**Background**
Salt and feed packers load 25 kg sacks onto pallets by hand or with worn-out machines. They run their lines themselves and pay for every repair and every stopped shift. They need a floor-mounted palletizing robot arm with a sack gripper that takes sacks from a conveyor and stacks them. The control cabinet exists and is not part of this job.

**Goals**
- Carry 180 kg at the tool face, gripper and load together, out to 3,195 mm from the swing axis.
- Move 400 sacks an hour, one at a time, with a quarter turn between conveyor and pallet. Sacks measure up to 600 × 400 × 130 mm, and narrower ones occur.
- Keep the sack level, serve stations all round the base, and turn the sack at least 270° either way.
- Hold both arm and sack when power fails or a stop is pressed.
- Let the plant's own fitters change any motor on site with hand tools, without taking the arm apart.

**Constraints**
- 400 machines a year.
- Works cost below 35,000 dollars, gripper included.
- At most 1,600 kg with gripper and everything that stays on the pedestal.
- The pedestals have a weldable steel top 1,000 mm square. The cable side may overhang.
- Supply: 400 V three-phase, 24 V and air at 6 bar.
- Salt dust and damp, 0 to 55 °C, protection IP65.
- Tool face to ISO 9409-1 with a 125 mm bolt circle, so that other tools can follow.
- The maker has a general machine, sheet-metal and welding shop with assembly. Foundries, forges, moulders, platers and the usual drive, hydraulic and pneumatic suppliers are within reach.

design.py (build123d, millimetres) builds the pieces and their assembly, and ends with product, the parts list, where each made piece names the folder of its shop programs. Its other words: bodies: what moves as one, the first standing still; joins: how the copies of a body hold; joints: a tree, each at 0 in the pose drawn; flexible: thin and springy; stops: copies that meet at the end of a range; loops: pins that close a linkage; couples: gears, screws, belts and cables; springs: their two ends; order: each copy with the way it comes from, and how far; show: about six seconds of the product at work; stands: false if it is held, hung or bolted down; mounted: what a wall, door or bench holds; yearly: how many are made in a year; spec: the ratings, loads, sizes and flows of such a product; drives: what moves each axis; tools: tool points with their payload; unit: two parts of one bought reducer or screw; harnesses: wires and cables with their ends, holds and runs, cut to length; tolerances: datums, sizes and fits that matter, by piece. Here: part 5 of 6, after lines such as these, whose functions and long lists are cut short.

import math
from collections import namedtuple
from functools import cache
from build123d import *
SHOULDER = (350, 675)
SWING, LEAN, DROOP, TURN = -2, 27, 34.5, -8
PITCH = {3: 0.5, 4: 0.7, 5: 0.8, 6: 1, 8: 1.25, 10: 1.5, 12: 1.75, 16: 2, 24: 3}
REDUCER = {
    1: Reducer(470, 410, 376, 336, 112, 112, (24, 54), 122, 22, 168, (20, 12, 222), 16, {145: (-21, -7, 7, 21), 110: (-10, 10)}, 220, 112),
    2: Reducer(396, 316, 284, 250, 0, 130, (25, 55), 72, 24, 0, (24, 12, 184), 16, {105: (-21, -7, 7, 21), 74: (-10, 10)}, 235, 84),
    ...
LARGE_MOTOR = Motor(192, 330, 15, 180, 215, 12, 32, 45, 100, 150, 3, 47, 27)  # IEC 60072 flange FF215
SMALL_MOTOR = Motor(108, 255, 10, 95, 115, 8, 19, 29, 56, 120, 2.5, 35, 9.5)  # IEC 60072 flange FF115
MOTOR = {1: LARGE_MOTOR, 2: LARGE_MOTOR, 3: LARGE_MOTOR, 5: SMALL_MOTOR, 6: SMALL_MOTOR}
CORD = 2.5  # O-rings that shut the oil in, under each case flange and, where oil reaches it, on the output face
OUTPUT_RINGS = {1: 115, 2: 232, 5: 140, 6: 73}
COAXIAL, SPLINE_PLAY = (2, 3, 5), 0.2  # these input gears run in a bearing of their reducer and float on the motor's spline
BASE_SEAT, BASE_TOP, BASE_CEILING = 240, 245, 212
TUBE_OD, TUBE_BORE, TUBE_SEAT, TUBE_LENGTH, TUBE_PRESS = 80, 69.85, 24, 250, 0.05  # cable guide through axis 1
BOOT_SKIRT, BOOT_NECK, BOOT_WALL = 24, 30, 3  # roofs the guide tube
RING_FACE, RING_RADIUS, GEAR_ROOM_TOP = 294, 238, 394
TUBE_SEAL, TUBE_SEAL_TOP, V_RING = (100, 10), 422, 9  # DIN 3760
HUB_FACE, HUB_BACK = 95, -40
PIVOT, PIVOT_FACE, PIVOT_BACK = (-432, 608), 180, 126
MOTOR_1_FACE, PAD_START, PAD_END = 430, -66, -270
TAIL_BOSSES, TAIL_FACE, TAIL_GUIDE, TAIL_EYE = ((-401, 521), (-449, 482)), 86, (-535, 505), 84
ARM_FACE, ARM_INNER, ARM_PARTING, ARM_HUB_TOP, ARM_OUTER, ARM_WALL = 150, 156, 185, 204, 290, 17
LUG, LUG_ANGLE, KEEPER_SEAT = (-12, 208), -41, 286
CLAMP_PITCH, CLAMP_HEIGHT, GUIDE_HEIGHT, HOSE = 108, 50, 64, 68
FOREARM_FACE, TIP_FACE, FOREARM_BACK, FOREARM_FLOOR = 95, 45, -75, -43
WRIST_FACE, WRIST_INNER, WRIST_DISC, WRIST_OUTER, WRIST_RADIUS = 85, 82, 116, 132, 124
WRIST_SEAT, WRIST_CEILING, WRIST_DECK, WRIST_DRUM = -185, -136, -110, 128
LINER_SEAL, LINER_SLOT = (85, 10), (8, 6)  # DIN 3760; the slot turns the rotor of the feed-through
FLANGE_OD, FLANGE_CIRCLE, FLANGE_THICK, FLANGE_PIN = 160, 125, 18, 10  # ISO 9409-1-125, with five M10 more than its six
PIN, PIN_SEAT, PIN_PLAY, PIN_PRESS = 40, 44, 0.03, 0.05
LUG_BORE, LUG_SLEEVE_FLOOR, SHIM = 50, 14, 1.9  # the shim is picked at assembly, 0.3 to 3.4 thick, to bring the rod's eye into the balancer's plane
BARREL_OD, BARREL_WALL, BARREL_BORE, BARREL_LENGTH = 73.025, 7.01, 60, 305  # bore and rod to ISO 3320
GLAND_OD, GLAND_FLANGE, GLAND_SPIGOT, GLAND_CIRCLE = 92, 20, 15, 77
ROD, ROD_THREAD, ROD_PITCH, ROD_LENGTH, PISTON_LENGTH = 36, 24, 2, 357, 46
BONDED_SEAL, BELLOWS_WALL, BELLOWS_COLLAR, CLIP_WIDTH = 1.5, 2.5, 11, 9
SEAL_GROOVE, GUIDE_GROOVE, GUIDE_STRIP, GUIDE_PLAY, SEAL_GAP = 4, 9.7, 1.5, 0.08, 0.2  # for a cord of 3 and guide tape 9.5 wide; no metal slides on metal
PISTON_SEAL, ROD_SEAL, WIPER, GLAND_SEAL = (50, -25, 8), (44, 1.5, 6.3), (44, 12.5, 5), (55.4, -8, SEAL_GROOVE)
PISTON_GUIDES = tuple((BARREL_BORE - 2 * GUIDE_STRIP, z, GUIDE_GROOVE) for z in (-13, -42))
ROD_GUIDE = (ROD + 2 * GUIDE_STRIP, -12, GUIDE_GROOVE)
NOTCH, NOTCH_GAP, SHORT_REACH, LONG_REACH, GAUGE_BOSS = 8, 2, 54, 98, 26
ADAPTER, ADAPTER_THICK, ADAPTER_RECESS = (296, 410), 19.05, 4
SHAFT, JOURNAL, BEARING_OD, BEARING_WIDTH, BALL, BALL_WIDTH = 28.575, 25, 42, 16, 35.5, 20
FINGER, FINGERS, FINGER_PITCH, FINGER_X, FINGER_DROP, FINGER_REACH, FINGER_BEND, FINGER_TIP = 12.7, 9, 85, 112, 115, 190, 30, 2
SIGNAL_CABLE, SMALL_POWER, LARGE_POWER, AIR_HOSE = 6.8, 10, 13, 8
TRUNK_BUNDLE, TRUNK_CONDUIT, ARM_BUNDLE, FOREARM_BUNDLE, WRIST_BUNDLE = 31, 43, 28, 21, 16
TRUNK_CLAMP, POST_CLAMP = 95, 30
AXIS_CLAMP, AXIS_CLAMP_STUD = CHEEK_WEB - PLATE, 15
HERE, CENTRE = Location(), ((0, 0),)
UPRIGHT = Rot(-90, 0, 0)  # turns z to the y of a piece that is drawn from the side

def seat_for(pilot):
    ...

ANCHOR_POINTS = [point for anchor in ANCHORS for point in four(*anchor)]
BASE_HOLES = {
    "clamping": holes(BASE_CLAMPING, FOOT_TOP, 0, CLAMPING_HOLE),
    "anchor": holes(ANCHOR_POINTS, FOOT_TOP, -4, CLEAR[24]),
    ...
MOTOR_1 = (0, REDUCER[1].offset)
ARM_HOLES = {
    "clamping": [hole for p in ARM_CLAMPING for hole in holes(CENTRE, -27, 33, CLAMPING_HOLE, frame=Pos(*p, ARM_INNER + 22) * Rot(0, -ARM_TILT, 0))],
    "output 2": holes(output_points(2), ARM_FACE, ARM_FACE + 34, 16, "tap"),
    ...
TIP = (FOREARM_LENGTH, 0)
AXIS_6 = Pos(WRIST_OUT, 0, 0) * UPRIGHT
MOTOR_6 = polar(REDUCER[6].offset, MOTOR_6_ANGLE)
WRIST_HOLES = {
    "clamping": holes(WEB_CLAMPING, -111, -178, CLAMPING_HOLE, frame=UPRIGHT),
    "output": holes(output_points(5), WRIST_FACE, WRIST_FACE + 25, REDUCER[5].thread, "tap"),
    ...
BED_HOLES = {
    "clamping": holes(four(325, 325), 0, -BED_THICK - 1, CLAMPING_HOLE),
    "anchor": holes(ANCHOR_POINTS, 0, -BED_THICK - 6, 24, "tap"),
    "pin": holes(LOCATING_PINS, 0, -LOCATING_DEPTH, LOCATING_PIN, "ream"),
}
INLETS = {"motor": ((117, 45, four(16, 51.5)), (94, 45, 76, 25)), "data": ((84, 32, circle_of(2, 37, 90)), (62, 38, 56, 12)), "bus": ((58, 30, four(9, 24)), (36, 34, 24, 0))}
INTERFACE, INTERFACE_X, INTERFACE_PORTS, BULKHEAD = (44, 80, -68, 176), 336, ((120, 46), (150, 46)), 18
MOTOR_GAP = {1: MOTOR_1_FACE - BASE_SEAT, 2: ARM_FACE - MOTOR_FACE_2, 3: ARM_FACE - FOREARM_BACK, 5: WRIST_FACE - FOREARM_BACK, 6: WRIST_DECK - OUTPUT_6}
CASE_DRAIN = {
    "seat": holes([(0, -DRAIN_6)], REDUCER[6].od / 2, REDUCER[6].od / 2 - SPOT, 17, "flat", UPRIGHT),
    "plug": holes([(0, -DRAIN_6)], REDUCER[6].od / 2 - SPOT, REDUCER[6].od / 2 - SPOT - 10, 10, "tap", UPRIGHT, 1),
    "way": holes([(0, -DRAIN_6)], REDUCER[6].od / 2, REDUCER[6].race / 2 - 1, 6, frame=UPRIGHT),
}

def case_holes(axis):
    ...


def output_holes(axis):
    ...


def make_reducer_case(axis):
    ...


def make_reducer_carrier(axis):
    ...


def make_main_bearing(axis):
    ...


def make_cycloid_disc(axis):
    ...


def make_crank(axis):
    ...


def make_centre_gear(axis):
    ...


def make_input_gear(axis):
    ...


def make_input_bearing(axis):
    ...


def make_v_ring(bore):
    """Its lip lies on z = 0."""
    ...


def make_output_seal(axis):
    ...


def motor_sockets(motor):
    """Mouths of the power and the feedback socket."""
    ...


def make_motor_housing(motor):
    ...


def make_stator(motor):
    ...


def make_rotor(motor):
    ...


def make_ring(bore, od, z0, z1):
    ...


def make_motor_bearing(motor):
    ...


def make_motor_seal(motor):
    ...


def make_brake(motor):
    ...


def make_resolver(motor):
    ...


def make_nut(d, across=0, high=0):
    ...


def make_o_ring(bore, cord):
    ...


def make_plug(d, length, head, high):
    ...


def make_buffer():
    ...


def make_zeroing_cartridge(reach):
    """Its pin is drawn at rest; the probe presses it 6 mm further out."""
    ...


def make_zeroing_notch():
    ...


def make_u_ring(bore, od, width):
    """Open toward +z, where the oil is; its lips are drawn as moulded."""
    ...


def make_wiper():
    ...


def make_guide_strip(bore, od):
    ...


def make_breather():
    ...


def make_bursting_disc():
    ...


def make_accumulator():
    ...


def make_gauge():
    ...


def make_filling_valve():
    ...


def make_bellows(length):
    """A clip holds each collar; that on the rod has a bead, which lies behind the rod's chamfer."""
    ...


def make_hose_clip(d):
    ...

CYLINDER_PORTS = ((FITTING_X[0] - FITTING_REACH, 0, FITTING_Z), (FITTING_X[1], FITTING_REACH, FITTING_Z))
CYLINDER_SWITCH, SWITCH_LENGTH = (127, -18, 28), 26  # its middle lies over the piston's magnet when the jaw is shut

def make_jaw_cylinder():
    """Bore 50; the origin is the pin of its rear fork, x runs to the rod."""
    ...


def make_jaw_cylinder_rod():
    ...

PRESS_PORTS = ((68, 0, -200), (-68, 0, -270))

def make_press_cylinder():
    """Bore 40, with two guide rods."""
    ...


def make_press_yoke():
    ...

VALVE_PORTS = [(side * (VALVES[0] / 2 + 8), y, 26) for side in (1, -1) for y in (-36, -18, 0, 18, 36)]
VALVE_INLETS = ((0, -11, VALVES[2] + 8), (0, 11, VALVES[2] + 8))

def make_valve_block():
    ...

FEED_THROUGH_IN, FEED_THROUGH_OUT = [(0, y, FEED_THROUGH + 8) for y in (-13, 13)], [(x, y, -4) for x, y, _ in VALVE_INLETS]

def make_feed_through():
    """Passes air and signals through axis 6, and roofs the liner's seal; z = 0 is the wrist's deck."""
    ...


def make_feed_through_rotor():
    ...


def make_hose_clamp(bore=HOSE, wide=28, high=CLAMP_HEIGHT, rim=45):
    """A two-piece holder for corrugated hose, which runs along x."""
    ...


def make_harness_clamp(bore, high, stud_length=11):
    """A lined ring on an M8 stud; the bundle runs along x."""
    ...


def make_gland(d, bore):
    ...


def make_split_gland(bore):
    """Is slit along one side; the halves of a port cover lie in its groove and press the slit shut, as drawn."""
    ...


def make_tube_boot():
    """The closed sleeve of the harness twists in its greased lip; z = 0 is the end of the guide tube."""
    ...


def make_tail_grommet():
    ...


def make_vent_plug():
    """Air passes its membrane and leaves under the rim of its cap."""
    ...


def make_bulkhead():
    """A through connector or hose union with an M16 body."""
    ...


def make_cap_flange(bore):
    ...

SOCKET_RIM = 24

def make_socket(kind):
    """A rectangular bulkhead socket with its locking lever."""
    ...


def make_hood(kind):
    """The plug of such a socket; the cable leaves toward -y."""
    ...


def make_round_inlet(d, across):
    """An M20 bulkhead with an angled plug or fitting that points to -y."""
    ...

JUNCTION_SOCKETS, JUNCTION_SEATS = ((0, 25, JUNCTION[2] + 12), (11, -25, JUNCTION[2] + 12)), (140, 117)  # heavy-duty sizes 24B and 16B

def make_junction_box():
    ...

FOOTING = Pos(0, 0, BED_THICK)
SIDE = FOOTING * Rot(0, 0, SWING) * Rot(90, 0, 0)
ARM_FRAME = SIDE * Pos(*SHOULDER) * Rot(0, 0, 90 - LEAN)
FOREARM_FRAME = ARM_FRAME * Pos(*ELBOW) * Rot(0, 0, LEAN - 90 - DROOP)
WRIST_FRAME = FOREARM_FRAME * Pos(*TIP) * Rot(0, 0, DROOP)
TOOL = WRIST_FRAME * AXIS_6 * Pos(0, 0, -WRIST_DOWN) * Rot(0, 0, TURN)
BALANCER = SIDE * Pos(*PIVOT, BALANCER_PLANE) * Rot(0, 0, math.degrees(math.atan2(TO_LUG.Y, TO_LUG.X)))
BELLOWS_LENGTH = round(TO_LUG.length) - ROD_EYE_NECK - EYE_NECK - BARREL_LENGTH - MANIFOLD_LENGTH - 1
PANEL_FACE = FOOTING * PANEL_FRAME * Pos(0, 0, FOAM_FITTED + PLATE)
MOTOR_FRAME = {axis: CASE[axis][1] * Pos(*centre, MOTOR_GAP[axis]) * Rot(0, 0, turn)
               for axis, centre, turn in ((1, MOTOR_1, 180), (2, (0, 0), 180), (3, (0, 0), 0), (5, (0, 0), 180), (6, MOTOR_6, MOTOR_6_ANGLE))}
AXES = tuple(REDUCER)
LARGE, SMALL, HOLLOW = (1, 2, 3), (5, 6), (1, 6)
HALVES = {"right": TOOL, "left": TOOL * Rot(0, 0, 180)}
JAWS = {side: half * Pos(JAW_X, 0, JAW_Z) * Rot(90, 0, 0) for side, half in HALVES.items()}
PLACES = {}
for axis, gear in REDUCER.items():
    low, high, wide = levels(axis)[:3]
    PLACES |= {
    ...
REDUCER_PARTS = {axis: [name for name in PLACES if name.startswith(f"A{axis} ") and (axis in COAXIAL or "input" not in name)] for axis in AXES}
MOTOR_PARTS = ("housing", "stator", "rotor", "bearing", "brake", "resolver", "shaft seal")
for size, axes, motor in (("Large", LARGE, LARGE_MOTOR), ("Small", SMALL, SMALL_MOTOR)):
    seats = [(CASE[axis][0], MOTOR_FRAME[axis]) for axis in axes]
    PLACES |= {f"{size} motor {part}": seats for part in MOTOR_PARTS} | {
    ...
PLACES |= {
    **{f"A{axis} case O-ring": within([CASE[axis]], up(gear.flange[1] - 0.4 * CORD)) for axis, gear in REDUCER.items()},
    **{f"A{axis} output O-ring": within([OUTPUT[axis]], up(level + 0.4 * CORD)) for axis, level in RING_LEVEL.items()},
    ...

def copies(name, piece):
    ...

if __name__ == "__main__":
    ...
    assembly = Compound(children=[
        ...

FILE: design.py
        *copies("V-ring", make_v_ring(TUBE_OD)),  # V-ring
        *copies("Tube boot", make_tube_boot()),  # Tube boot
        *copies("Boot clip", make_hose_clip(TUBE_OD + 2 * BOOT_WALL)),  # Boot clip
        *copies("Piston seal", make_u_ring(PISTON_SEAL[0], BARREL_BORE, PISTON_SEAL[2])),  # Piston seal
        *copies("Rod seal", make_u_ring(ROD, ROD_SEAL[0], ROD_SEAL[2])),  # Rod seal
        *copies("Rod wiper", make_wiper()),  # Rod wiper
        *copies("Piston guide", make_guide_strip(PISTON_GUIDES[0][0], BARREL_BORE - GUIDE_PLAY)),  # Piston guide
        *copies("Rod guide", make_guide_strip(ROD + GUIDE_PLAY, ROD_GUIDE[0])),  # Rod guide
        *copies("Oil plug", make_plug(16, 11, 21, 5)),  # Oil plug
        *copies("Drain plug", make_plug(10, 8, 14, 4)),  # Drain plug
        *copies("Manifold plug", make_plug(10, 8, 14, 4)),  # Manifold plug
        *copies("Stop buffer", make_buffer()),  # Stop buffer
        *copies("Zeroing cartridge", make_zeroing_cartridge(SHORT_REACH)),  # Zeroing cartridge
        *copies("Long zeroing cartridge", make_zeroing_cartridge(LONG_REACH)),  # Long zeroing cartridge
        *copies("Zeroing notch", make_zeroing_notch()),  # Zeroing notch
        *copies("Accumulator", make_accumulator()),  # Accumulator
        *copies("Pressure gauge", make_gauge()),  # Pressure gauge
        *copies("Filling valve", make_filling_valve()),  # Filling valve
        *copies("Bursting disc", make_bursting_disc()),  # Bursting disc
        *copies("Accumulator seal", make_ring(18.7, 26, 0, BONDED_SEAL)),  # Accumulator seal
        *copies("Port seal", make_ring(12.7, 19, 0, BONDED_SEAL)),  # Port seal
        *copies("Breather", make_breather()),  # Breather
        *copies("Bellows", make_bellows(BELLOWS_LENGTH)),  # Bellows
        *copies("Bellows clip", make_hose_clip(GLAND_OD + 2 * BELLOWS_WALL)),  # Bellows clip
        *copies("Rod clip", make_hose_clip(ROD - 1 + 2 * BELLOWS_WALL)),  # Rod clip
        *copies("Blanking plug", make_plug(25, 6, 38, 4)),  # Blanking plug
        *copies("Port cap", make_plug(25, 6, 32, 12)),  # Port cap
        *copies("Cap flange", make_cap_flange(25)),  # Cap flange
        *copies("Connector flange", make_cap_flange(20)),  # Connector flange
        *copies("Small blanking plug", make_plug(16, 6, 22, 4)),  # Small blanking plug
        *copies("Vent plug", make_vent_plug()),  # Vent plug
        *copies("Power socket", make_socket("motor")),  # Power socket
        *copies("Power plug", make_hood("motor")),  # Power plug
        *copies("Data socket", make_socket("data")),  # Data socket
        *copies("Data plug", make_hood("data")),  # Data plug
        *copies("Bus port cover", make_socket("bus")),  # Bus port cover
        *copies("Tool connector", make_round_inlet(22, 27)),  # Tool connector
        *copies("Air inlet", make_round_inlet(16, 34)),  # Air inlet
        *copies("Junction box", make_junction_box()),  # Junction box
        *copies("Box gland", make_gland(12, SIGNAL_CABLE)),  # Box gland
        *copies("Arm gland", make_split_gland(ARM_BUNDLE)),  # Arm gland
        *copies("Forearm gland", make_split_gland(FOREARM_BUNDLE)),  # Forearm gland
        *copies("Tail grommet", make_tail_grommet()),  # Tail grommet
        *copies("Interface socket", make_bulkhead()),  # Interface socket
        *copies("Interface union", make_bulkhead()),  # Interface union
        *copies("Interface nut", make_nut(16, 19, 4)),  # Interface nut
        *copies("Trunk clamp", make_harness_clamp(TRUNK_BUNDLE, TRUNK_CLAMP)),  # Trunk clamp
        *copies("Axis clamp", make_harness_clamp(TRUNK_BUNDLE, AXIS_CLAMP, AXIS_CLAMP_STUD)),  # Axis clamp
        *copies("Conduit clamp", make_harness_clamp(TRUNK_CONDUIT, AXIS_CLAMP, AXIS_CLAMP_STUD)),  # Conduit clamp
        *copies("Arm harness clamp", make_harness_clamp(ARM_BUNDLE, POST_CLAMP)),  # Arm harness clamp
        *copies("Wrist harness clamp", make_harness_clamp(WRIST_BUNDLE, POST_CLAMP)),  # Wrist harness clamp
        *copies("Hose clamp", make_hose_clamp()),  # Hose clamp
        *copies("Hose guide", make_hose_clamp(86, 16, GUIDE_HEIGHT, 47)),  # Hose guide
        *copies("Air cylinder", make_jaw_cylinder()),  # Air cylinder
        *copies("Air cylinder rod", make_jaw_cylinder_rod()),  # Air cylinder rod
        *copies("Press cylinder", make_press_cylinder()),  # Press cylinder
        *copies("Press cylinder yoke", make_press_yoke()),  # Press cylinder yoke
        *copies("Valve block", make_valve_block()),  # Valve block
        *copies("Feed-through", make_feed_through()),  # Feed-through
        *copies("Feed-through rotor", make_feed_through_rotor()),  # Feed-through rotor
        *copies("A1 reducer case", make_reducer_case(1)),  # A1 reducer case
        *copies("A1 reducer carrier", make_reducer_carrier(1)),  # A1 reducer carrier
        *copies("A1 main bearing", make_main_bearing(1)),  # A1 main bearing
        *copies("A1 output seal", make_output_seal(1)),  # A1 output seal
        *copies("A1 cycloid disc", make_cycloid_disc(1)),  # A1 cycloid disc
        *copies("A1 crank gear", make_crank(1)),  # A1 crank gear
        *copies("A1 input gear", make_input_gear(1)),  # A1 input gear
        *copies("A1 centre gear", make_centre_gear(1)),  # A1 centre gear
        *copies("A1 case O-ring", make_o_ring(REDUCER[1].body, CORD)),  # A1 case O-ring
        *copies("A1 output O-ring", make_o_ring(OUTPUT_RINGS[1], CORD)),  # A1 output O-ring
        *copies("A2 reducer case", make_reducer_case(2)),  # A2 reducer case
        *copies("A2 reducer carrier", make_reducer_carrier(2)),  # A2 reducer carrier
        *copies("A2 main bearing", make_main_bearing(2)),  # A2 main bearing
        *copies("A2 output seal", make_output_seal(2)),  # A2 output seal
        *copies("A2 cycloid disc", make_cycloid_disc(2)),  # A2 cycloid disc
        *copies("A2 crank gear", make_crank(2)),  # A2 crank gear
        *copies("A2 input gear", make_input_gear(2)),  # A2 input gear
        *copies("A2 input bearing", make_input_bearing(2)),  # A2 input bearing
        *copies("A2 case O-ring", make_o_ring(REDUCER[2].body, CORD)),  # A2 case O-ring
        *copies("A2 output O-ring", make_o_ring(OUTPUT_RINGS[2], CORD)),  # A2 output O-ring
        *copies("A3 reducer case", make_reducer_case(3)),  # A3 reducer case
        *copies("A3 reducer carrier", make_reducer_carrier(3)),  # A3 reducer carrier
        *copies("A3 main bearing", make_main_bearing(3)),  # A3 main bearing
        *copies("A3 output seal", make_output_seal(3)),  # A3 output seal
        *copies("A3 cycloid disc", make_cycloid_disc(3)),  # A3 cycloid disc
        *copies("A3 crank gear", make_crank(3)),  # A3 crank gear
        *copies("A3 input gear", make_input_gear(3)),  # A3 input gear
        *copies("A3 input bearing", make_input_bearing(3)),  # A3 input bearing
        *copies("A3 case O-ring", make_o_ring(REDUCER[3].body, CORD)),  # A3 case O-ring
        *copies("A5 reducer case", make_reducer_case(5)),  # A5 reducer case
        *copies("A5 reducer carrier", make_reducer_carrier(5)),  # A5 reducer carrier
        *copies("A5 main bearing", make_main_bearing(5)),  # A5 main bearing
        *copies("A5 output seal", make_output_seal(5)),  # A5 output seal
        *copies("A5 cycloid disc", make_cycloid_disc(5)),  # A5 cycloid disc
        *copies("A5 crank gear", make_crank(5)),  # A5 crank gear
        *copies("A5 input gear", make_input_gear(5)),  # A5 input gear
        *copies("A5 input bearing", make_input_bearing(5)),  # A5 input bearing
        *copies("A5 case O-ring", make_o_ring(REDUCER[5].body, CORD)),  # A5 case O-ring
        *copies("A5 output O-ring", make_o_ring(OUTPUT_RINGS[5], CORD)),  # A5 output O-ring
        *copies("A6 reducer case", make_reducer_case(6)),  # A6 reducer case
        *copies("A6 reducer carrier", make_reducer_carrier(6)),  # A6 reducer carrier
        *copies("A6 main bearing", make_main_bearing(6)),  # A6 main bearing
        *copies("A6 output seal", make_output_seal(6)),  # A6 output seal
        *copies("A6 cycloid disc", make_cycloid_disc(6)),  # A6 cycloid disc
        *copies("A6 crank gear", make_crank(6)),  # A6 crank gear
        *copies("A6 input gear", make_input_gear(6)),  # A6 input gear
        *copies("A6 centre gear", make_centre_gear(6)),  # A6 centre gear
        *copies("A6 case O-ring", make_o_ring(REDUCER[6].body, CORD)),  # A6 case O-ring
        *copies("A6 output O-ring", make_o_ring(OUTPUT_RINGS[6], CORD)),  # A6 output O-ring
        *copies("Large motor housing", make_motor_housing(LARGE_MOTOR)),  # Large motor housing
        *copies("Large motor stator", make_stator(LARGE_MOTOR)),  # Large motor stator
        *copies("Large motor rotor", make_rotor(LARGE_MOTOR)),  # Large motor rotor
        *copies("Large motor bearing", make_motor_bearing(LARGE_MOTOR)),  # Large motor bearing
        *copies("Large motor brake", make_brake(LARGE_MOTOR)),  # Large motor brake
        *copies("Large motor resolver", make_resolver(LARGE_MOTOR)),  # Large motor resolver
        *copies("Large motor shaft seal", make_motor_seal(LARGE_MOTOR)),  # Large motor shaft seal
        *copies("Small motor housing", make_motor_housing(SMALL_MOTOR)),  # Small motor housing
        *copies("Small motor stator", make_stator(SMALL_MOTOR)),  # Small motor stator
        *copies("Small motor rotor", make_rotor(SMALL_MOTOR)),  # Small motor rotor
        *copies("Small motor bearing", make_motor_bearing(SMALL_MOTOR)),  # Small motor bearing
        *copies("Small motor brake", make_brake(SMALL_MOTOR)),  # Small motor brake
        *copies("Small motor resolver", make_resolver(SMALL_MOTOR)),  # Small motor resolver
        *copies("Small motor shaft seal", make_motor_seal(SMALL_MOTOR)),  # Small motor shaft seal
    ])


# ================================================================ product
IRON, CAST_ALLOY, ALLOY, SHEET_ALLOY = "ductile iron", "aluminium A356", "aluminium 6061-T6", "aluminium 5052-H32"
STEEL, WELD_STEEL, TOUGH_STEEL = "mild steel S235", "structural steel S355", "alloy steel 42CrMo4"
STAINLESS = "stainless steel 316"
BLUE, DARK, SLATE, BLACK, YELLOW, SATIN = "#2472b4 paint", "#2b2c31 paint", "#363c48 paint", "#19191b paint", "#d6c531 plastic", "stainless steel"
AIR_CYLINDER = "pneumatic cylinder, bore 50, stroke 42, 6 bar, with forks, adjustable end cushions, one-way throttle elbows and position switch"
GUIDED_CYLINDER = "guided pneumatic cylinder, bore 40, stroke 100, 6 bar, with end cushions and one-way throttle fittings"
JAW_BEARING = "spherical plain bearing GE 25, 25 x 42 x 20, stainless, PTFE lined, sealed on both sides"
POWER_CONNECTOR = "heavy-duty connector set 16B with locking lever, 26 pins in four modules: nine of 690 V 40 A, sixteen of 500 V 16 A, and earth"
JUNCTION_BOX = "junction box IP65 with wired heavy-duty sockets, 16B in and 24B out, 690 V 40 A, and an earth bar that joins all their earth pins and the box"
ROTARY_FEED = "rotary feed-through: slip ring, 8 ways 2 A, and one air passage for 8 mm hose, 10 bar, IP65"
DATA_CONNECTOR = "heavy-duty connector set with locking lever, 8 pins, screened"
SERVO = {"Large": "AC servo motor 400 V 6 kW, 36 N m, 4500 rpm, oil-tight drive end, with 24 V brake 60 N m, 2 A at most, resolver and temperature sensor",
         "Small": "AC servo motor 400 V 2.8 kW, 12 N m, 4500 rpm, oil-tight drive end, with 24 V brake 15 N m, resolver and temperature sensor"}
MOTOR_SHARE = {"housing": 0.2, "stator": 0.42, "rotor": 0.26, "bearing": 0.01, "brake": 0.09, "resolver": 0.01}
MOTOR_SEAL_GRAMS = {"Large": 10, "Small": 7}
REDUCER_SHARE = {"reducer case": 0.3, "reducer carrier": 0.44, "main bearing": 0.025, "output seal": 0.002, "cycloid disc": 0.05}
COAXIAL_SHARE = REDUCER_SHARE | {"crank gear": 0.022, "input gear": 0.01, "input bearing": 0.001}
HOLLOW_SHARE = REDUCER_SHARE | {"crank gear": 0.009, "input gear": 0.0035, "centre gear": 0.07}
# Rated and peak torque of the reducer in N m, and top speed in degrees a second, which an axis keeps only for part of a move
RATING = {1: (4900, 12000, 90), 2: (7000, 17500, 107), 3: (4900, 12000, 114), 5: (1400, 3500, 173), 6: (980, 2450, 242)}

JOINT = {1: "swing", 2: "shoulder", 3: "elbow", 5: "levelling", 6: "tool turn"}
UP, DOWN = [0, 0, 1], [0, 0, -1]


def at(frame, *point):
    return list((frame * Pos(*point or (0, 0, 0))).position)


def way(frame, *direction):
    return list(Vector(at(frame, *direction)) - frame.position)


NEAR, FAR = way(SIDE, 0, 0, 1), way(SIDE, 0, 0, -1)
FORWARD, REARWARD = way(BALANCER, 1, 0, 0), way(BALANCER, -1, 0, 0)


def male(d, length, pitch=0, start=0):
    return [{"male": True, "d": d, "pitch": pitch or PITCH[d], "from": [0, 0, start], "to": [0, 0, start - length]}]


def tapped(table):
    return [{"male": False, "d": h.d, "pitch": h.pitch, "from": list(h.at), "to": list(h.at + h.way * h.depth)} for h in table if h.kind == "tap"]


def made(folder, material, finish, threads=None):
    return {"folder": folder, "material": material, "finish": finish} | ({"threads": threads} if threads else {})


def unit(name, finish, grams, material="steel", threads=None):
    return {"bought": name, "finish": finish, "grams": grams, "material": material} | ({"threads": threads} if threads else {})


def reducer_pieces(axis):
    gear = REDUCER[axis]
    name = f"cycloidal reducer, {'hollow, ' * bool(gear.bore)}{RATING[axis][0]} N m, ratio {gear.ratio}, with angular contact main bearings"
    threads = {"reducer case": tapped(case_holes(axis) + CASE_DRAIN["plug"] * (axis == 6)), "reducer carrier": tapped(output_holes(axis))}
    looks = {"reducer case": (BLUE, "steel"), "output seal": ("black rubber", "rubber FKM")}
    return {f"A{axis} {part}": unit(name, finish, round(1000 * gear.kg * share), material, threads.get(part))
            for part, share in (HOLLOW_SHARE if gear.bore else COAXIAL_SHARE).items() for finish, material in [looks.get(part, ("steel", "steel"))]}


def named(name, *numbers):
    return [f"{name}-{k}" for k in numbers or range(1, len(PLACES[name]) + 1)]


def place_of(copy):
    name, _, number = copy.rpartition("-")
    return PLACES[name][int(number) - 1][1]


def put(name, *numbers, travel=40, come=None, local=(0, 0, 1)):
    """Steps that fit copies from one way, or each along its own axis; those that come the same way share a step."""
    steps = {}
    for copy in named(name, *numbers):
        direction = come or way(place_of(copy), *local)
        steps.setdefault(tuple(round(v, 4) + 0 for v in direction), {"put": [], "from": direction, "travel": travel})["put"].append(copy)
    return list(steps.values())


def group(name, first, steps, come, travel, **more):
    return [{"group": name, "steps": [{"put": first if isinstance(first, list) else [first]}, *steps]}, {"put": [f"@{name}"], "from": come, "travel": travel, **more}]


def put_reducer(axis, come):
    return [{"put": [copy for part in REDUCER_PARTS[axis] for copy in named(part)], "from": come, "travel": MOTOR_GAP[axis] + 20}]


def motor_copy(axis, part):
    return f"Large {part}-{axis}" if axis in LARGE else f"Small {part}-{axis - 4}"


def put_motor(axis):
    size, k = ("Large", axis) if axis in LARGE else ("Small", axis - 4)
    parts = [copy for part in MOTOR_PARTS for copy in named(f"{size} motor {part}", *((2 * k - 1, 2 * k) if part == "bearing" else (k,)))]
    pinion = [] if axis in COAXIAL else put(f"A{axis} input gear", local=(0, 0, -1), travel=60) + put("Input gear screw", HOLLOW.index(axis) + 1, travel=90)
    return [*put(f"{size} flange O-ring", k), *group(f"motor {axis}", parts, pinion, way(MOTOR_FRAME[axis], 0, 0, 1), 400),
            *put(f"{size} flange screw", *range(4 * k - 3, 4 * k + 1))]


def put_port(k):
    gland = f"Arm gland-{k}" if k < 3 else f"Forearm gland-{k - 2}"
    return [*group(f"port {k}", gland, put("Port cover", 2 * k - 1, 2 * k, local=(0, 1, 0)), FAR, 40), *put("Port cover screw", *range(4 * k - 3, 4 * k + 1))]


def wind(name):
    return [{"put": [copy], "in_place": "wound"} for copy in named(name)]


def put_jaw(k, side):
    frame, pair = JAWS[side], (2 * k - 1, 2 * k)
    ends = [way(frame, 0, 0, 1), way(frame, 0, 0, -1)]
    return [{"put": [f"Air cylinder-{k}", f"Air cylinder rod-{k}"], "from": DOWN, "travel": 120}, *put("Clevis pin", k, travel=42),
            *group(f"{side} lever", f"Jaw lever-{k}", put("Lever bush", k, travel=20), DOWN, 100),
            *put("Clevis pin", k + 2, travel=42), *put("Pin clip", k, k + 2, travel=20, local=(-1, 0, 0)),
            *group(f"{side} shaft", f"Jaw shaft-{k}", put("Lever key", k, local=(1, 0, 0)), ends[1], 640), *put("Lever set screw", k, travel=20),
            *put("Locating ring", pair[0], travel=60), *[{"put": [f"Shaft bearing-{n}", f"Shaft bearing ball-{n}"], "from": end, "travel": 60} for n, end in zip(pair, ends)],
            *put("Locating ring", pair[1], travel=60), *put("Bearing cup", *pair, travel=60), *put("Cup screw", *range(8 * k - 7, 8 * k + 1)),
            *put("Spacer ring", *pair), *put("Arm key", *pair, local=(1, 0, 0)),
            *put("Side plate", k, local=(0, 0, -1)), *put("Side plate screw", *range(4 * k - 3, 4 * k + 1), travel=20),
            *[step for n, end in zip(pair, ends) for step in put("Jaw arm", n, come=end)], *put("Shaft washer", *pair), *put("Shaft screw", *pair),
            *put("Finger bar", k, local=(1, 0, 0)), *put("Bar screw", *range(4 * k - 3, 4 * k + 1), travel=50),
            *put("Finger", *range(FINGERS * (k - 1) + 1, FINGERS * k + 1), come=DOWN, travel=60), *put("Bar set screw", *range(FINGERS * (k - 1) + 1, FINGERS * k + 1))]


ORDER = [
    {"put": ["Base-1"]}, *group("guide tube", "Guide tube-1", put("Tube O-ring", come=DOWN), UP, 40),
    *put("A1 output O-ring", travel=230), *put("Drain O-ring"), *put("Trunk clamp", travel=14),
    *group("trailing stop", "Stop plate-1", [
        *group("crush stop", "Crush tube-1", [step for name in ("Trailing stop", "Stop pad") for step in put(name, 1, local=(0, 0, -1)) + put(name, 2)], DOWN, 40),
        *put("Stop cap"), *put("Stop cap screw")], UP, 120),
    *put("Stop plate screw"),
    *group("turntable", "Turntable-1", [*put("Tube seal", travel=130), *put("A1 case O-ring", come=DOWN), *put_reducer(1, DOWN), *put("A1 case screw", travel=60),
                                        *put("Stop dog", come=DOWN), *put("Stop dog screw", travel=60)], UP, 240),
    *put("A1 output screw", travel=60), *put("V-ring", travel=50), *put("Tube boot"), *put("Boot clip", travel=70),
    *group("trunk bracket", "Trunk bracket-1", [*put("Axis clamp"), *put("Trunk clamp nut", 1)], DOWN, 220), *put("Trunk screw, thread lock", 1, 2),
    *put("A2 case O-ring", come=NEAR), *put_reducer(2, NEAR), *put("A2 case screw", travel=60), *put("A2 output O-ring", come=NEAR),
    *put("Buffer pin", 1, 2, travel=80), *put("Stop buffer", 1, 2), *put("Zeroing cartridge", 1, travel=60), *put("Zeroing notch", 1, 2, travel=15),
    *put("Pivot pin", travel=60), *put("Pivot screw"), *put("Thrust washer", 1, travel=90),
    *group("lower arm", "Lower arm-1", [*put("Pilot spigot"), *put("Dowel", 1, 2), *put("Zeroing cartridge", 2, travel=60), *put("Long zeroing cartridge", 1, travel=110)], NEAR, 200),
    *put("A2 output screw", travel=240), *group("motor flange", "Motor flange-1", put("A2 cover O-ring", come=NEAR), FAR, 40), *put("A2 cover screw", travel=50),
    *group("forearm", "Forearm-1", [*put("A3 case O-ring", come=NEAR), *put_reducer(3, NEAR), *put("A3 case screw", travel=60), *put("Buffer pin", 3, travel=80),
                                    *put("Stop buffer", 3), *put("Zeroing cartridge", 3, travel=60), *put("Zeroing notch", 3)], FAR, 100),
    *put("A3 output screw", travel=120), *put("A5 case O-ring", come=NEAR),
    *group("wrist", "Wrist housing-1", [*put("Dowel", 3), *put("A5 output O-ring", come=FAR), *put_reducer(5, FAR), *put("A5 output screw", travel=110), *put("Liner seal", travel=70),
                                        *put("A6 case O-ring", come=DOWN), *put_reducer(6, DOWN), *put("A6 case screw", travel=80),
                                        *put("A6 output O-ring", come=DOWN), *group("flange", "Tool flange-1", put("Wrist liner"), DOWN, 160),
                                        *put("A6 output screw"), *put("Dowel", 4, come=DOWN), *put("Long zeroing cartridge", 2, travel=110), *put("Zeroing notch", 4)], NEAR, 260),
    *put("A5 case washer"), *put("A5 case screw", travel=150), *put("Oil plug", travel=20), *put("Drain plug"),
    *group("trunk riser", "Trunk riser-1", [*put("Conduit clamp"), *put("Trunk clamp nut", 2)], FAR, 40), *put("Trunk screw, thread lock", 3, 4),
    *[step for axis in AXES for step in put_motor(axis)], *put("Lug sleeve", travel=150),
    *group("balancer", "Barrel-1", [
        *put("Rear eye", local=(-1, 0, 0)), *put("Manifold"), *put("Eye bearing", 1, travel=60), *put("Eye bearing", 2, come=FAR, travel=60), *put("Manifold plug"), *put("Breather"),
        *group("rod", "Piston rod-1", [
            *group("rod gland", "Rod gland-1", [*put("Bore O-ring", come=REARWARD), *put("Rod seal", come=FORWARD), *put("Rod wiper"), *wind("Rod guide")], REARWARD, 300),
            *group("piston", "Piston-1", [*put("Piston seal"), *wind("Piston guide")], REARWARD, 40)], FORWARD, 320),
        *put("Gland screw"), *put("Bellows", travel=160), *put("Bellows clip", travel=160), *put("Rod clip", travel=50),
        *group("rod eye", "Rod eye-1", put("Eye bearing", 3, travel=60), FORWARD, 40), *put("Grease nipple", travel=10),
        *put("Accumulator seal"), *put("Port seal"), *put("Accumulator", travel=20), *put("Pressure gauge"), *put("Filling valve"), *put("Bursting disc")],
        NEAR, 120, turn={"at": at(BALANCER), "axis": NEAR, "angle": 15}),
    *put("Lug pin", travel=150), *put("Pin shim"), *put("Thrust washer", 2), *put("Pivot cover"), *put("Keeper plate"),
    *put("Lug screw", travel=140), *put("Keeper screw"),
    *group("boxes", "Box shelf-1", [
        *put("Hose clamp", 1), *put("Hose clamp screw", 1, 2), *put("Hose clamp nut", 1, 2), *put("Converter box"), *put("Converter box screw"),
        *put("Board spacer"), *put("Converter board"), *put("Board screw"), *put("Box gland")], FAR, 60),
    *put("Shelf screw"), *put("Cable post"), *put("Arm harness clamp"), *put("Wrist harness clamp"),
    *group("side clamp", "Side bracket-1", [*put("Hose clamp", 2), *put("Hose clamp screw", 3, 4), *put("Hose clamp nut", 3, 4)], NEAR, 40),
    *group("tail guide", "Tail bracket-1", put("Tail grommet"), NEAR, 30),
    *group("wrist clamp", "Wrist bracket-1", [*put("Hose clamp", 7), *put("Hose clamp screw", 13, 14), *put("Hose clamp nut", 5, 6)], NEAR, 40),
    *put("Earth screw", 2, 3, 4, 5, 6), *put("Interface bracket"), *put("Bracket screw"), *put("Interface socket", travel=25), *put("Interface union", travel=25), *put("Interface nut"),
    *put("Adapter plate", come=DOWN), *put("Adapter screw"), *put("Zeroing notch", 5, travel=15),
    *group("gripper", "Bridge-1", [
        *put("Cross beam"), *put("End plate", 1, 3), *put("End plate", 2, 4, local=(0, 0, -1)),
        *[step for k in (1, 2) for step in group(f"width rod {k}", f"Width rod-{k}", [
            *put("Clamp block", 2 * k - 1, travel=130), *put("Clamp block", 2 * k, travel=130, local=(0, 0, -1))], DOWN, 80)],
        *put("Width rod screw"), *put("Pinch screw", travel=80),
        *[step for k in (1, 2) for step in group(f"carriage {k}", f"Carriage plate-{k}", [
            *put("Hanger", 2 * k - 1), *put("Hanger", 2 * k, local=(0, 0, -1)), *put("Cylinder bracket", k, come=UP)], DOWN, 120)],
        *put("Carriage screw", travel=30),
        *[step for k, side in enumerate(JAWS, 1) for step in put_jaw(k, side)],
        {"put": ["Press cylinder-1", "Press cylinder yoke-1"], "from": DOWN, "travel": 400}, *put("Press cylinder screw"),
        *put("Press plate", local=(0, 1, 0), travel=600), *put("Press plate screw"), *put("Valve block", travel=120), *put("Valve block screw"),
        *put("Beam sleeve"), *put("Spacer bar")], DOWN, 100),
    *put("Frame screw", travel=95),
    *[{"put": named("Frame nut", *pair), "path": [[0, 0, -14], way(TOOL, 0, side * 120, 0)]} for pair, side in (((1, 2), 1), ((3, 4), -1))],
    {"put": ["Feed-through-1", "Feed-through rotor-1"], "from": UP, "travel": 60}, *put("Feed-through screw"),
    *put("Port gasket"), *put("Hose clamp", 3, 4, 5, 6), *put("Hose guide"), *put("Hose clamp screw", *range(5, 13), 15, 16),
    *[step for k in (1, 2, 3, 4) for step in put_port(k)],
    *put("Lid gasket"), *put("Converter lid"), *put("Lid screw"), *put("Junction box", come=FAR, travel=100), *put("Junction box screw"), *put("Junction box nut", travel=15),
    *put("Panel gasket"), *put("Panel spacer"), *put("Connector panel"), *put("Panel screw"), *put("Blanking plug"), *put("Cap flange"), *put("Port cap"), *put("Small blanking plug"),
    *put("Vent plug"), *put("Connector flange"), *put("Air inlet"), *put("Power socket", travel=60), *put("Data socket"), *put("Bus port cover"), *put("Connector screw"), *put("Tool connector"),
    *group("base plate", "Base plate-1", [*put("Locating pin"), *put("Diamond pin"), *put("Foot gasket")], DOWN, 60),  # a crane lowers the robot onto the plate
    *[{"put": [copy], "path": [[0, 0, 70], [x / 2, y / 2, 0]]} for name in ("Anchor washer", "Anchor bolt") for copy, (x, y) in zip(named(name), ANCHOR_POINTS)],
    *put("Earth screw", 1), *put("Power plug"), *put("Data plug"),
]

# Supply, all from the cabinet, which holds the servo amplifiers, brake outputs, fuses and the two-channel stop circuit:
#   400 V three-phase from five amplifiers, 16 A to motors 1 to 3 and 7 A to motors 5 and 6 (two and a half times that for seconds);
#   24 V to the five brakes, 2 A or 0.8 A each: motor cable, base set, junction box, arm set, M23 plugs;
#   24 V, 0.4 A and RS-485 to the converter board: data cable, base set, J1;
#   the board excites and reads each resolver and winding sensor: J2 to J6, arm set, M17 plugs;
#   24 V, 0.3 A to three valves and two jaw switches, and air at 6 bar: base set, interface, forearm lines, rotary feed-through, valve block.
# A stop removes the amplifiers' torque and drops the brakes, and leaves the valves' 24 V on. If that fails, their springs shut the jaws
# and lift the press, so that a sack stays held.
# Earth: a lead to the base, and a 10 mm2 core of the base set to the junction box's earth bar; from there a lead each to lower arm and forearm,
# and the motors' cables to turntable and wrist. The screens of the feedback cables end all round in their plugs and in the converter box's glands.
PHASE_AMPS, BRAKE_AMPS = {LARGE_MOTOR: 16, SMALL_MOTOR: 7}, {LARGE_MOTOR: 2, SMALL_MOTOR: 0.8}
COLOURS = ("white", "brown", "green", "yellow", "grey", "pink", "blue", "red")  # DIN 47100
DATA_NETS = ("+24V", "RS485_A", "GND", "RS485_B")
TOOL_NETS = ("TOOL_24V", "TOOL_0V", "VALVE_RIGHT", "VALVE_LEFT", "VALVE_PRESS", "SHUT_RIGHT", "SHUT_LEFT")
CONDUIT, TRUNK_COVER, IN_BOX = "conduit 52", "conduit 36", 42
X, Y, Z = (1, 0, 0), (0, 1, 0), (0, 0, 1)
BACK_X, BACK_Y, BACK_Z = (-1, 0, 0), (0, -1, 0), (0, 0, -1)
HEAVY = {"amps": 40, "mm2": 10}
TORSION = "for torsion of 360 degrees a metre"


def end(copy, by, point, out, row=None, **more):
    """An end on a copy, given in the coordinates of its piece."""
    frame = place_of(more.get("drawn", copy))
    return {"on": copy, "by": by, "at": at(frame, *point), "out": way(frame, *out)} | ({"row": way(frame, *row)} if row else {}) | more


def hold(copy, high, along=X, **more):
    return {"by": copy, "at": at(place_of(copy), 0, 0, high), "along": way(place_of(copy), *along)} | more


def breakout(frame, point, along):
    return {"at": at(frame, *point), "along": way(frame, *Vector(along).normalized())}


def led(frame, *points):
    return [at(frame, *point) for point in points]


def motor_cores(axis, brake_size=""):
    """Net, pin at the junction box, pin at the motor, colour and current."""
    phase, brake = PHASE_AMPS[MOTOR[axis]], BRAKE_AMPS[MOTOR[axis]]
    cores = ((f"U{axis}", "black", phase), (f"V{axis}", "brown", phase), ("PE", "green-yellow", 0),
             (f"BRAKE{axis}", "red" + brake_size, brake), (f"BRAKE{axis}_0V", "blue" + brake_size, brake), (f"W{axis}", "grey", phase))
    return [[net, str(6 * AXES.index(axis) + pin), str(pin), colour, amps] for pin, (net, colour, amps) in enumerate(cores, 1)]


def trunk_wires():
    """Extra fine-stranded single cores for robots, for 90 C, which bear the twist of axis 1; the last is the earth of all that turns.
    Five circuits in one sleeve at 55 C leave 17 A for 10 mm2 and 7.2 A for 2.5 mm2."""
    live = [(net, 0.75 if "BRAKE" in net else 10 if axis in LARGE else 2.5, colour, amps) for axis in AXES for net, _, _, colour, amps in motor_cores(axis) if net != "PE"]
    return [[net, f"power.{pin}", f"junction.{pin}", f"{size} mm2 flex 600 V {colour} {TORSION}", amps]
            for pin, (net, size, colour, amps) in enumerate(live + [("PE", 10, "green-yellow", 0)], 1)]


def pin_to_pin(nets, amps, colours=COLOURS):
    return [[net, str(pin), str(pin), colour, amps] for pin, (net, colour) in enumerate(zip(nets, colours), 1)]


def in_pairs(nets, amps):
    """Each pin of a plug's first row shares a twisted pair with its return in the second: white and brown, green and yellow, and so on."""
    return pin_to_pin(nets, amps, COLOURS[:len(nets):2] + COLOURS[1:len(nets):2])


def resolver_cable(axis):
    return {"kind": "8x0.25 screened twisted-pair robot cable", "d": SIGNAL_CABLE, "from": f"input {axis}", "to": f"resolver {axis}",
            "cores": in_pairs(("EXC_P", f"SIN{axis}", f"COS{axis}", f"TEMP{axis}", "EXC_N", "VMID", "VMID", "GND"), 0.05)}


def resolver_ends(axis):
    return {f"input {axis}": {"board": "Converter board-1", "ref": f"J{AXES.index(axis) + 2}", "fitted_in_place": True, "keyed": "each stands behind its own gland"},
            f"resolver {axis}": end(motor_copy(axis, "motor housing"), "M17 8", motor_sockets(MOTOR[axis])[1], X, fitted_in_place=True)}


def single(name, first, last, length, points, cable, **more):
    """A harness of one cable or hose."""
    return {"name": name, "ends": {"a": first, "b": last}, "runs": [["a", length, *points, "b"]], "cables": [cable | {"from": "a", "to": "b"}]} | more


def to_cabinet(x, y, d):
    return {"by": "open", "at": [x, y, d / 2 + 1], "out": list(Y)}


def gripper_lines(k, side):
    """The two hoses and the switch lead of a jaw's cylinder, and one hose of the press."""
    half, cylinder, hose = HALVES[side], f"Air cylinder-{k}", {"kind": "PU hose 6x4", "d": 6}
    sign = 1 if side == "right" else -1

    def valve(port, by="fitting"):
        x, y, z = VALVE_PORTS[port]
        return end("Valve block-1", by, (sign * x, sign * y, z), X if sign * x > 0 else BACK_X)

    return [single(f"{side} opening hose", valve(4), end(cylinder, "fitting", CYLINDER_PORTS[1], Y), 105, led(half, (80, 46, -118), (82, 70, -142)), hose),
            single(f"{side} closing hose", valve(9), end(cylinder, "fitting", CYLINDER_PORTS[0], BACK_X), 155, led(half, (-98, 55, -150)), hose),
            single(f"{side} press hose", valve(1), end("Press cylinder-1", "fitting", PRESS_PORTS[k - 1], (sign, 0, 0)), (150, 220)[k - 1], led(half, (106, -12, -160)), hose),
            single(f"{side} switch lead", valve(3, "M8 3"), end(cylinder, "lead", CYLINDER_SWITCH, X), 150, led(half, (106, 26, -128), (104, 56, -178), (88, 80, -203)),
                   {"kind": "3x0.14 cable", "d": 3.5, "cores": pin_to_pin(("TOOL_24V", "TOOL_0V", f"SHUT_{side.upper()}"), 0.02)})]


LAID = "Hose clamp screw-16"
TOOL_CABLE = {"kind": f"8x0.25 screened robot cable {TORSION}", "d": SIGNAL_CABLE, "cores": pin_to_pin(TOOL_NETS, 0.3)}
TOOL_HOSE = {"kind": "PU hose 8x5.5 for 80 C", "d": AIR_HOSE}
BASE_SET = {
    "name": "Base set", "after": LAID,
    "note": f"Shut Axis clamp-1 and Conduit clamp-1 with the swing at mid-range, {90 - SWING} degrees from the drawn pose: "
            "their studs then point the same way, and the sleeve's lay line runs straight from stud to stud.",
    "ends": {
        "power": end("Connector panel-1", "heavy-duty 26", (0, -44, -24), BACK_Y, drawn="Power socket-1", **HEAVY),
        "data": end("Connector panel-1", "heavy-duty 8", (0, -27, -18), BACK_Y, drawn="Data socket-1", amps=10),
        "tool": end("Connector panel-1", "M23 8", (0, 0, -14), BACK_Z, drawn="Tool connector-1"),
        "air": end("Air inlet-1", "fitting", (0, 0, -14), BACK_Z),
        "junction": end("Junction box-1", "heavy-duty 26", JUNCTION_SOCKETS[1], Z, X, fitted_in_place=True, **HEAVY),
        "converter": {"board": "Converter board-1", "ref": "J1", "fitted_in_place": True},
        "interface": end("Interface socket-1", "M12 8", (0, 0, -BULKHEAD), BACK_Z),
        "interface air": end("Interface union-1", "fitting", (0, 0, -BULKHEAD), BACK_Z),
    },
    "holds": {
        "base": hold("Trunk clamp-1", TRUNK_CLAMP), "axis": hold("Axis clamp-1", AXIS_CLAMP), "turntable": hold("Conduit clamp-1", AXIS_CLAMP),
        "arch": breakout(SIDE, (-140, 847, -30), (-8.5, -1, -4.2)), "gland": hold("Box gland-1", 6, Z),
        **{f"hose {k}": hold(f"Hose clamp-{k}", CLAMP_HEIGHT) for k in range(1, 6)},
    },
    "runs": [
        {"via": ["power", 290, at(FOOTING, -85, -420, 120), "base"], "cover": "braid"},
        ["data", 270, at(FOOTING, 30, -415, 140), "base"], ["tool", 240, "base"], ["air", 235, "base"],
        {"via": ["base", 350, *led(FOOTING, (0, -160, 48), (0, -45, 19)), "axis"], "cover": "ties"},
        {"via": ["axis", 745, *led(FOOTING, (0, 0, 250), (0, 0, 480)), "turntable"], "cover": "sleeve"},
        {"via": ["turntable", 121, "arch", 302, *led(SIDE, (-248, 762, -110)), "junction"], "cover": TRUNK_COVER},
        ["arch", 262, *led(SIDE, (-205, 760, -92)), "gland", IN_BOX, "converter"],
        ["arch", 674, *led(SIDE, (-230, 788, -215), (-285, 665, -275), (-345, 560, -245)), "hose 1"],
        {"via": ["hose 1", 785, *led(SIDE, (-524, 516, 5), (*TAIL_GUIDE, TAIL_FACE), (-531, 498, 165), (-460, 488, 300), (-328, 475, 345)),
                 "hose 2", 800, *led(SIDE, (85, 466, 345), (216, 487, 345), (318, 572, 345), (390, 698, 345)), "hose 3", 888,
                 "hose 4", 955, *led(SIDE, (918, 1777, 345), (1019, 1850, 345), (1134, 1880, 335), (1270, 1868, 295), (1385, 1825, 180)), "hose 5"], "cover": CONDUIT},
        ["hose 5", 515, *led(FOREARM_FRAME, (350, 215, -95), (240, 205, -10), (215, 150, 105)), "interface"],
        ["hose 5", 480, *led(FOREARM_FRAME, (350, 225, -90), (262, 220, -10), (255, 178, 105)), "interface air"],
    ],
    "wires": trunk_wires(),
    "cables": [{"kind": f"4x0.5 screened twisted-pair robot cable {TORSION}", "d": SIGNAL_CABLE, "from": "data", "to": "converter", "cores": in_pairs(DATA_NETS, 0.4)},
               TOOL_CABLE | {"from": "tool", "to": "interface"}, TOOL_HOSE | {"kind": f"{TOOL_HOSE['kind']} and {TORSION}", "from": "air", "to": "interface air"}],
}
FOREARM_LINES = {
    "name": "Forearm lines", "after": LAID,
    "ends": {
        "interface": end("Interface socket-1", "M12 8", (0, 0, BULKHEAD), Z), "interface air": end("Interface union-1", "fitting", (0, 0, BULKHEAD), Z),
        "wrist": end("Feed-through-1", "M12 8", FEED_THROUGH_IN[0], Z), "wrist air": end("Feed-through-1", "fitting", FEED_THROUGH_IN[1], Z),
    },
    "holds": {f"hose {k}": hold(f"Hose clamp-{k}", CLAMP_HEIGHT) for k in (6, 7)},
    "runs": [
        ["interface", 215, "hose 6"], ["interface air", 265, "hose 6"],
        {"via": ["hose 6", 936, at(place_of("Hose guide-1"), 0, 0, GUIDE_HEIGHT), *led(WRIST_FRAME, (-30, 62, 175), (65, -22, 192), (160, -80, 195)), "hose 7"], "cover": CONDUIT},
        ["hose 7", 440, *led(WRIST_FRAME, (350, -55, 175), (365, 50, 120), (305, 85, 40)), "wrist"],
        ["hose 7", 465, *led(WRIST_FRAME, (365, -60, 160), (385, 30, 70), (315, 50, 0)), "wrist air"],
    ],
    "cables": [TOOL_CABLE | {"from": "interface", "to": "wrist"}, TOOL_HOSE | {"from": "interface air", "to": "wrist air"}],
}
ARM_SET = {
    "name": "Arm set", "after": LAID,
    "ends": {
        "junction": end("Junction box-1", "heavy-duty 32", JUNCTION_SOCKETS[0], Z, X, keyed="pin insert", **HEAVY),
        **{f"motor {axis}": end(motor_copy(axis, "motor housing"), "M23 6", motor_sockets(MOTOR[axis])[0], X, fitted_in_place=True) for axis in AXES},
        "arm earth": end("Earth screw-6", "ring M8", (0, 0, 0), Y, Z), "forearm earth": end("Earth screw-2", "ring M8", (0, 0, 0), Y, Z),
        **{name: socket for axis in AXES[1:] for name, socket in resolver_ends(axis).items()},
    },
    "holds": {
        **{f"gland {axis}": hold(f"Box gland-{k}", 6, Z) for k, axis in enumerate(AXES[1:], 3)},
        "boxes": breakout(SIDE, (-280, 775, -170), (6, 6, -4)), "branch 2": breakout(SIDE, (-110, 808, -210), (10, 0, -1)),
        "shoulder": hold("Arm harness clamp-1", POST_CLAMP), "arm in": hold("Arm gland-1", 14, Z, after="@port 1"), "arm out": hold("Arm gland-2", 14, Z, after="@port 2"),
        "elbow": hold("Arm harness clamp-2", POST_CLAMP), "branch 3": breakout(FOREARM_FRAME, (130, 125, -235), (10, -2, -1)),
        "forearm in": hold("Forearm gland-1", 14, Z, after="@port 3"), "forearm out": hold("Forearm gland-2", 14, Z, after="@port 4"), "wrist": hold("Wrist harness clamp-1", POST_CLAMP),
    },
    "runs": [
        ["junction", 146, "motor 1"], ["junction", 146, "boxes"],
        *[[f"input {axis}", IN_BOX, f"gland {axis}", 195, "boxes"] for axis in AXES[1:]],
        ["branch 2", 390, *led(SIDE, (-20, 760, -290), (60, 675, -342)), "motor 2"], ["branch 2", 380, *led(SIDE, (0, 780, -280), (85, 705, -340)), "resolver 2"],
        {"via": ["boxes", 190, "branch 2", 400, *led(SIDE, (130, 808, -190)),
                 "shoulder", 740, *led(SIDE, (450, 950, -220), (580, 1060, -100)), "arm in", 580, *led(ARM_FRAME, (520, -18, 235), (790, -12, 235)),
                 "arm out", 835, *led(ARM_FRAME, (860, 0, -120), (1020, 50, -270)), "elbow", 480, *led(FOREARM_FRAME, (-135, 10, -215), (-85, 120, -220), (20, 145, -225)),
                 "branch 3", 360, *led(FOREARM_FRAME, (310, 50, -215)), "forearm in", 635, *led(FOREARM_FRAME, (460, 16, 15), (760, 24, 15)), "forearm out"], "cover": "braid"},
        ["branch 3", 300, *led(FOREARM_FRAME, (265, 70, -300)), "motor 3"], ["branch 3", 305, *led(FOREARM_FRAME, (245, 40, -295)), "resolver 3"],
        ["forearm out", 340, *led(FOREARM_FRAME, (925, 0, -245)), "motor 5"], ["forearm out", 350, *led(FOREARM_FRAME, (925, 22, -245)), "resolver 5"],
        ["arm out", 230, *led(ARM_FRAME, (895, -20, 70), (965, -46, 95)), "arm earth"],
        ["branch 3", 545, *led(FOREARM_FRAME, (215, 130, -205), (228, 168, -80), (240, 172, 20), (256, 100, 90)), "forearm earth"],
        ["forearm out", 285, *led(FOREARM_FRAME, (905, 35, -195)), "wrist"],
        ["wrist", 580, *led(WRIST_FRAME, (10, 150, -270), (130, 115, -350)), "motor 6"], ["wrist", 520, *led(WRIST_FRAME, (10, 170, -260), (110, 135, -325)), "resolver 6"],
    ],
    "wires": [["PE", f"junction.{pin}", f"{link} earth.1", "4 mm2 flex green-yellow"] for pin, link in ((31, "arm"), (32, "forearm"))],
    "cables": [*[{"kind": f"6x{4 if axis in LARGE else 1.5} screened robot cable", "d": LARGE_POWER if axis in LARGE else SMALL_POWER,
                  "from": "junction", "to": f"motor {axis}", "cores": motor_cores(axis, " 1 mm2")} for axis in AXES], *map(resolver_cable, AXES[1:])],
}


def hood_end(name, kind, pins, **more):
    hood, _, high, _ = INLETS[kind][1]
    return end(f"{name} socket-1", f"heavy-duty {pins}", (0, -hood / 2 - 30, (SOCKET_RIM + high) / 2), BACK_Y, drawn=f"{name} plug-1", **more)


HARNESSES = [
    BASE_SET, ARM_SET, FOREARM_LINES,
    single("Valve lead", end("Feed-through rotor-1", "lead", FEED_THROUGH_OUT[0], BACK_Z), end("Valve block-1", "M12 8", VALVE_INLETS[0], Z), 190, [], TOOL_CABLE),
    single("Valve hose", end("Feed-through rotor-1", "fitting", FEED_THROUGH_OUT[1], BACK_Z), end("Valve block-1", "fitting", VALVE_INLETS[1], Z), 270, [], TOOL_HOSE, after="Frame nut-4"),
    {"name": "Resolver lead", "after": LAID, "ends": resolver_ends(1), "holds": {"gland": hold("Box gland-2", 6, Z)},
     "runs": [["input 1", IN_BOX, "gland", 175, *led(SIDE, (-228, 708, -108)), "resolver 1"]], "cables": [resolver_cable(1)]},
    *[line for k, side in enumerate(JAWS, 1) for line in gripper_lines(k, side)],
    single("Motor cable", hood_end("Power", "motor", 26, **HEAVY), to_cabinet(-150, -800, 25), 430, led(FOOTING, (-138, -585, 50)), {"kind": "ready-made motor cable", "d": 25, "amps": 16}),
    single("Data cable", hood_end("Data", "data", 8, amps=10), to_cabinet(-112, -800, 12), 485, led(PANEL_FACE, (0, -45, 40), (-60, -126, 48)),
           {"kind": "ready-made data cable, grey", "d": 12, "amps": 0.4}),
    single("Tool cable", end("Tool connector-1", "lead", (0, -34, 30), BACK_Y), to_cabinet(-185, -800, 10), 410, led(PANEL_FACE, (-125, -85, 18)),
           {"kind": "ready-made control cable, grey", "d": 10, "amps": 0.3}),
    single("Air line", end("Air inlet-1", "fitting", (0, -34, 30), BACK_Y), to_cabinet(-45, -800, AIR_HOSE), 305, [], {"kind": "PU hose 8x5.5, black", "d": AIR_HOSE}),
    {"name": "Earth lead", "ends": {"stud": end("Earth screw-1", "ring M8", (0, 0, 0), BACK_Y, Z), "bar": to_cabinet(-225, -620, 8)},
     "runs": [["stud", 322, at(FOOTING, -285, -455, 20), "bar"]], "wires": [["PE", "stud.1", "bar.1", "16 mm2 flex green-yellow"]]},
]

BODIES = {"base": []}
for piece_name, piece_places in PLACES.items():
    for copy_name, (body_name, _) in zip(named(piece_name), piece_places):
        BODIES.setdefault(body_name, []).append(copy_name)


def hinge(name, parent, child, frame, axis, limits=None, now=0):
    return {"name": name, "type": "hinge", "on": parent, "moves": child, "at": at(frame), "axis": axis} | ({"range": [v - now for v in limits]} if limits else {})


def slide(name, parent, child, frame, axis, limits):
    return {"name": name, "type": "slide", "on": parent, "moves": child, "at": at(frame), "axis": axis, "range": limits}


def reach(swing, shoulder, elbow, turn):
    return {"swing": swing, "shoulder": shoulder, "elbow": elbow, "levelling": -shoulder - elbow, "tool turn": turn}


def grip(stroke, press):
    return {"right stroke": stroke, "left stroke": stroke, "press": press}


def fit(frame, d, z, size, position=0.16):
    """A bore about the z axis of a frame."""
    return {"at": at(frame, d / 2, 0, z), "size": size, "position": position, "ra": 1.6}


def pilot_fit(frame, pilot, z, position=0.16):
    return fit(frame, seat_for(pilot), z, "JS8", position)


def placed(table, position):
    """The holes of a table, each within a zone of that diameter."""
    return [{"at": list(h.at + h.way * h.depth / 2), "d": h.d, "position": position} | ({"size": "H7"} if h.kind == "ream" else {}) for h in table]


def drawing(seat, *features):
    """Datum A is the seat, datum B the first bore."""
    return {"general": "ISO 2768-mK", "datums": [list(seat), features[0]["at"]], "features": list(features)}

TOLERANCES = {
    "Base": drawing((0, 90, BASE_SEAT), pilot_fit(HERE, REDUCER[1].hub, BASE_SEAT + 2), fit(HERE, TUBE_OD - TUBE_PRESS, BASE_SEAT - TUBE_SEAT / 2, "JS7"),
                    *placed(BASE_HOLES["pin"], 0.2), *placed(BASE_HOLES["anchor"], 0.5)),
    "Base plate": drawing((0, 0, 0), *placed(BED_HOLES["pin"], 0.2), *placed(BED_HOLES["anchor"], 0.5)),
    "Turntable": drawing((212, RING_FACE, 0), pilot_fit(UPRIGHT, REDUCER[1].body, RING_FACE + 8), pilot_fit(Pos(*SHOULDER), REDUCER[2].body, HUB_FACE - 8),
                         pilot_fit(Pos(*SHOULDER), REDUCER[2].body, HUB_BACK + 6), pilot_fit(UPRIGHT * Pos(*MOTOR_1), LARGE_MOTOR.pilot, MOTOR_1_FACE - 3),
                         fit(Pos(*PIVOT), PIN, PIVOT_FACE - 20, "H7", 0.2), fit(UPRIGHT, TUBE_SEAL[0], TUBE_SEAL_TOP - 8, "H8")),
    "Lower arm": drawing((0, 118, ARM_FACE), *placed(ARM_HOLES["pilot"], 0.2), *placed(ARM_HOLES["dowel"], 0.3), fit(Pos(*LUG), LUG_BORE, ARM_PARTING, "H7", 0.2)),
    "Forearm": drawing((162, 0, FOREARM_FACE), pilot_fit(HERE, REDUCER[3].body, FOREARM_FACE - 8), pilot_fit(Pos(*TIP), REDUCER[5].body, TIP_FACE - 8, position=0.2),
                       pilot_fit(HERE, LARGE_MOTOR.pilot, FOREARM_BACK + 3), pilot_fit(Pos(*TIP), SMALL_MOTOR.pilot, FOREARM_BACK + 3, position=0.2)),
    "Wrist housing": drawing((0, 0, WRIST_FACE), pilot_fit(HERE, REDUCER[5].hub, WRIST_FACE - 1.5), pilot_fit(AXIS_6, REDUCER[6].body, WRIST_SEAT + 8),
                             pilot_fit(AXIS_6 * Pos(*MOTOR_6), SMALL_MOTOR.pilot, WRIST_DECK - 3), fit(AXIS_6, LINER_SEAL[0], WRIST_CEILING + 6, "H8"),
                             *placed(WRIST_HOLES["dowel"], 0.3)),
    "Adapter plate": drawing((45, 0, 0), pilot_fit(HERE, FLANGE_OD, ADAPTER_RECESS / 2)),
    "Bearing cup": drawing((30, 0, 0), fit(HERE, BEARING_OD, BEARING_WIDTH / 2, "H7")),
}

product = {
    "name": "Five-axis palletizing robot arm with sack gripper",
    "yearly": 400,
    "pieces": {
        "Base": made("base", IRON, DARK),
        "Base plate": made("base_plate", STEEL, "#8b8884 paint"),
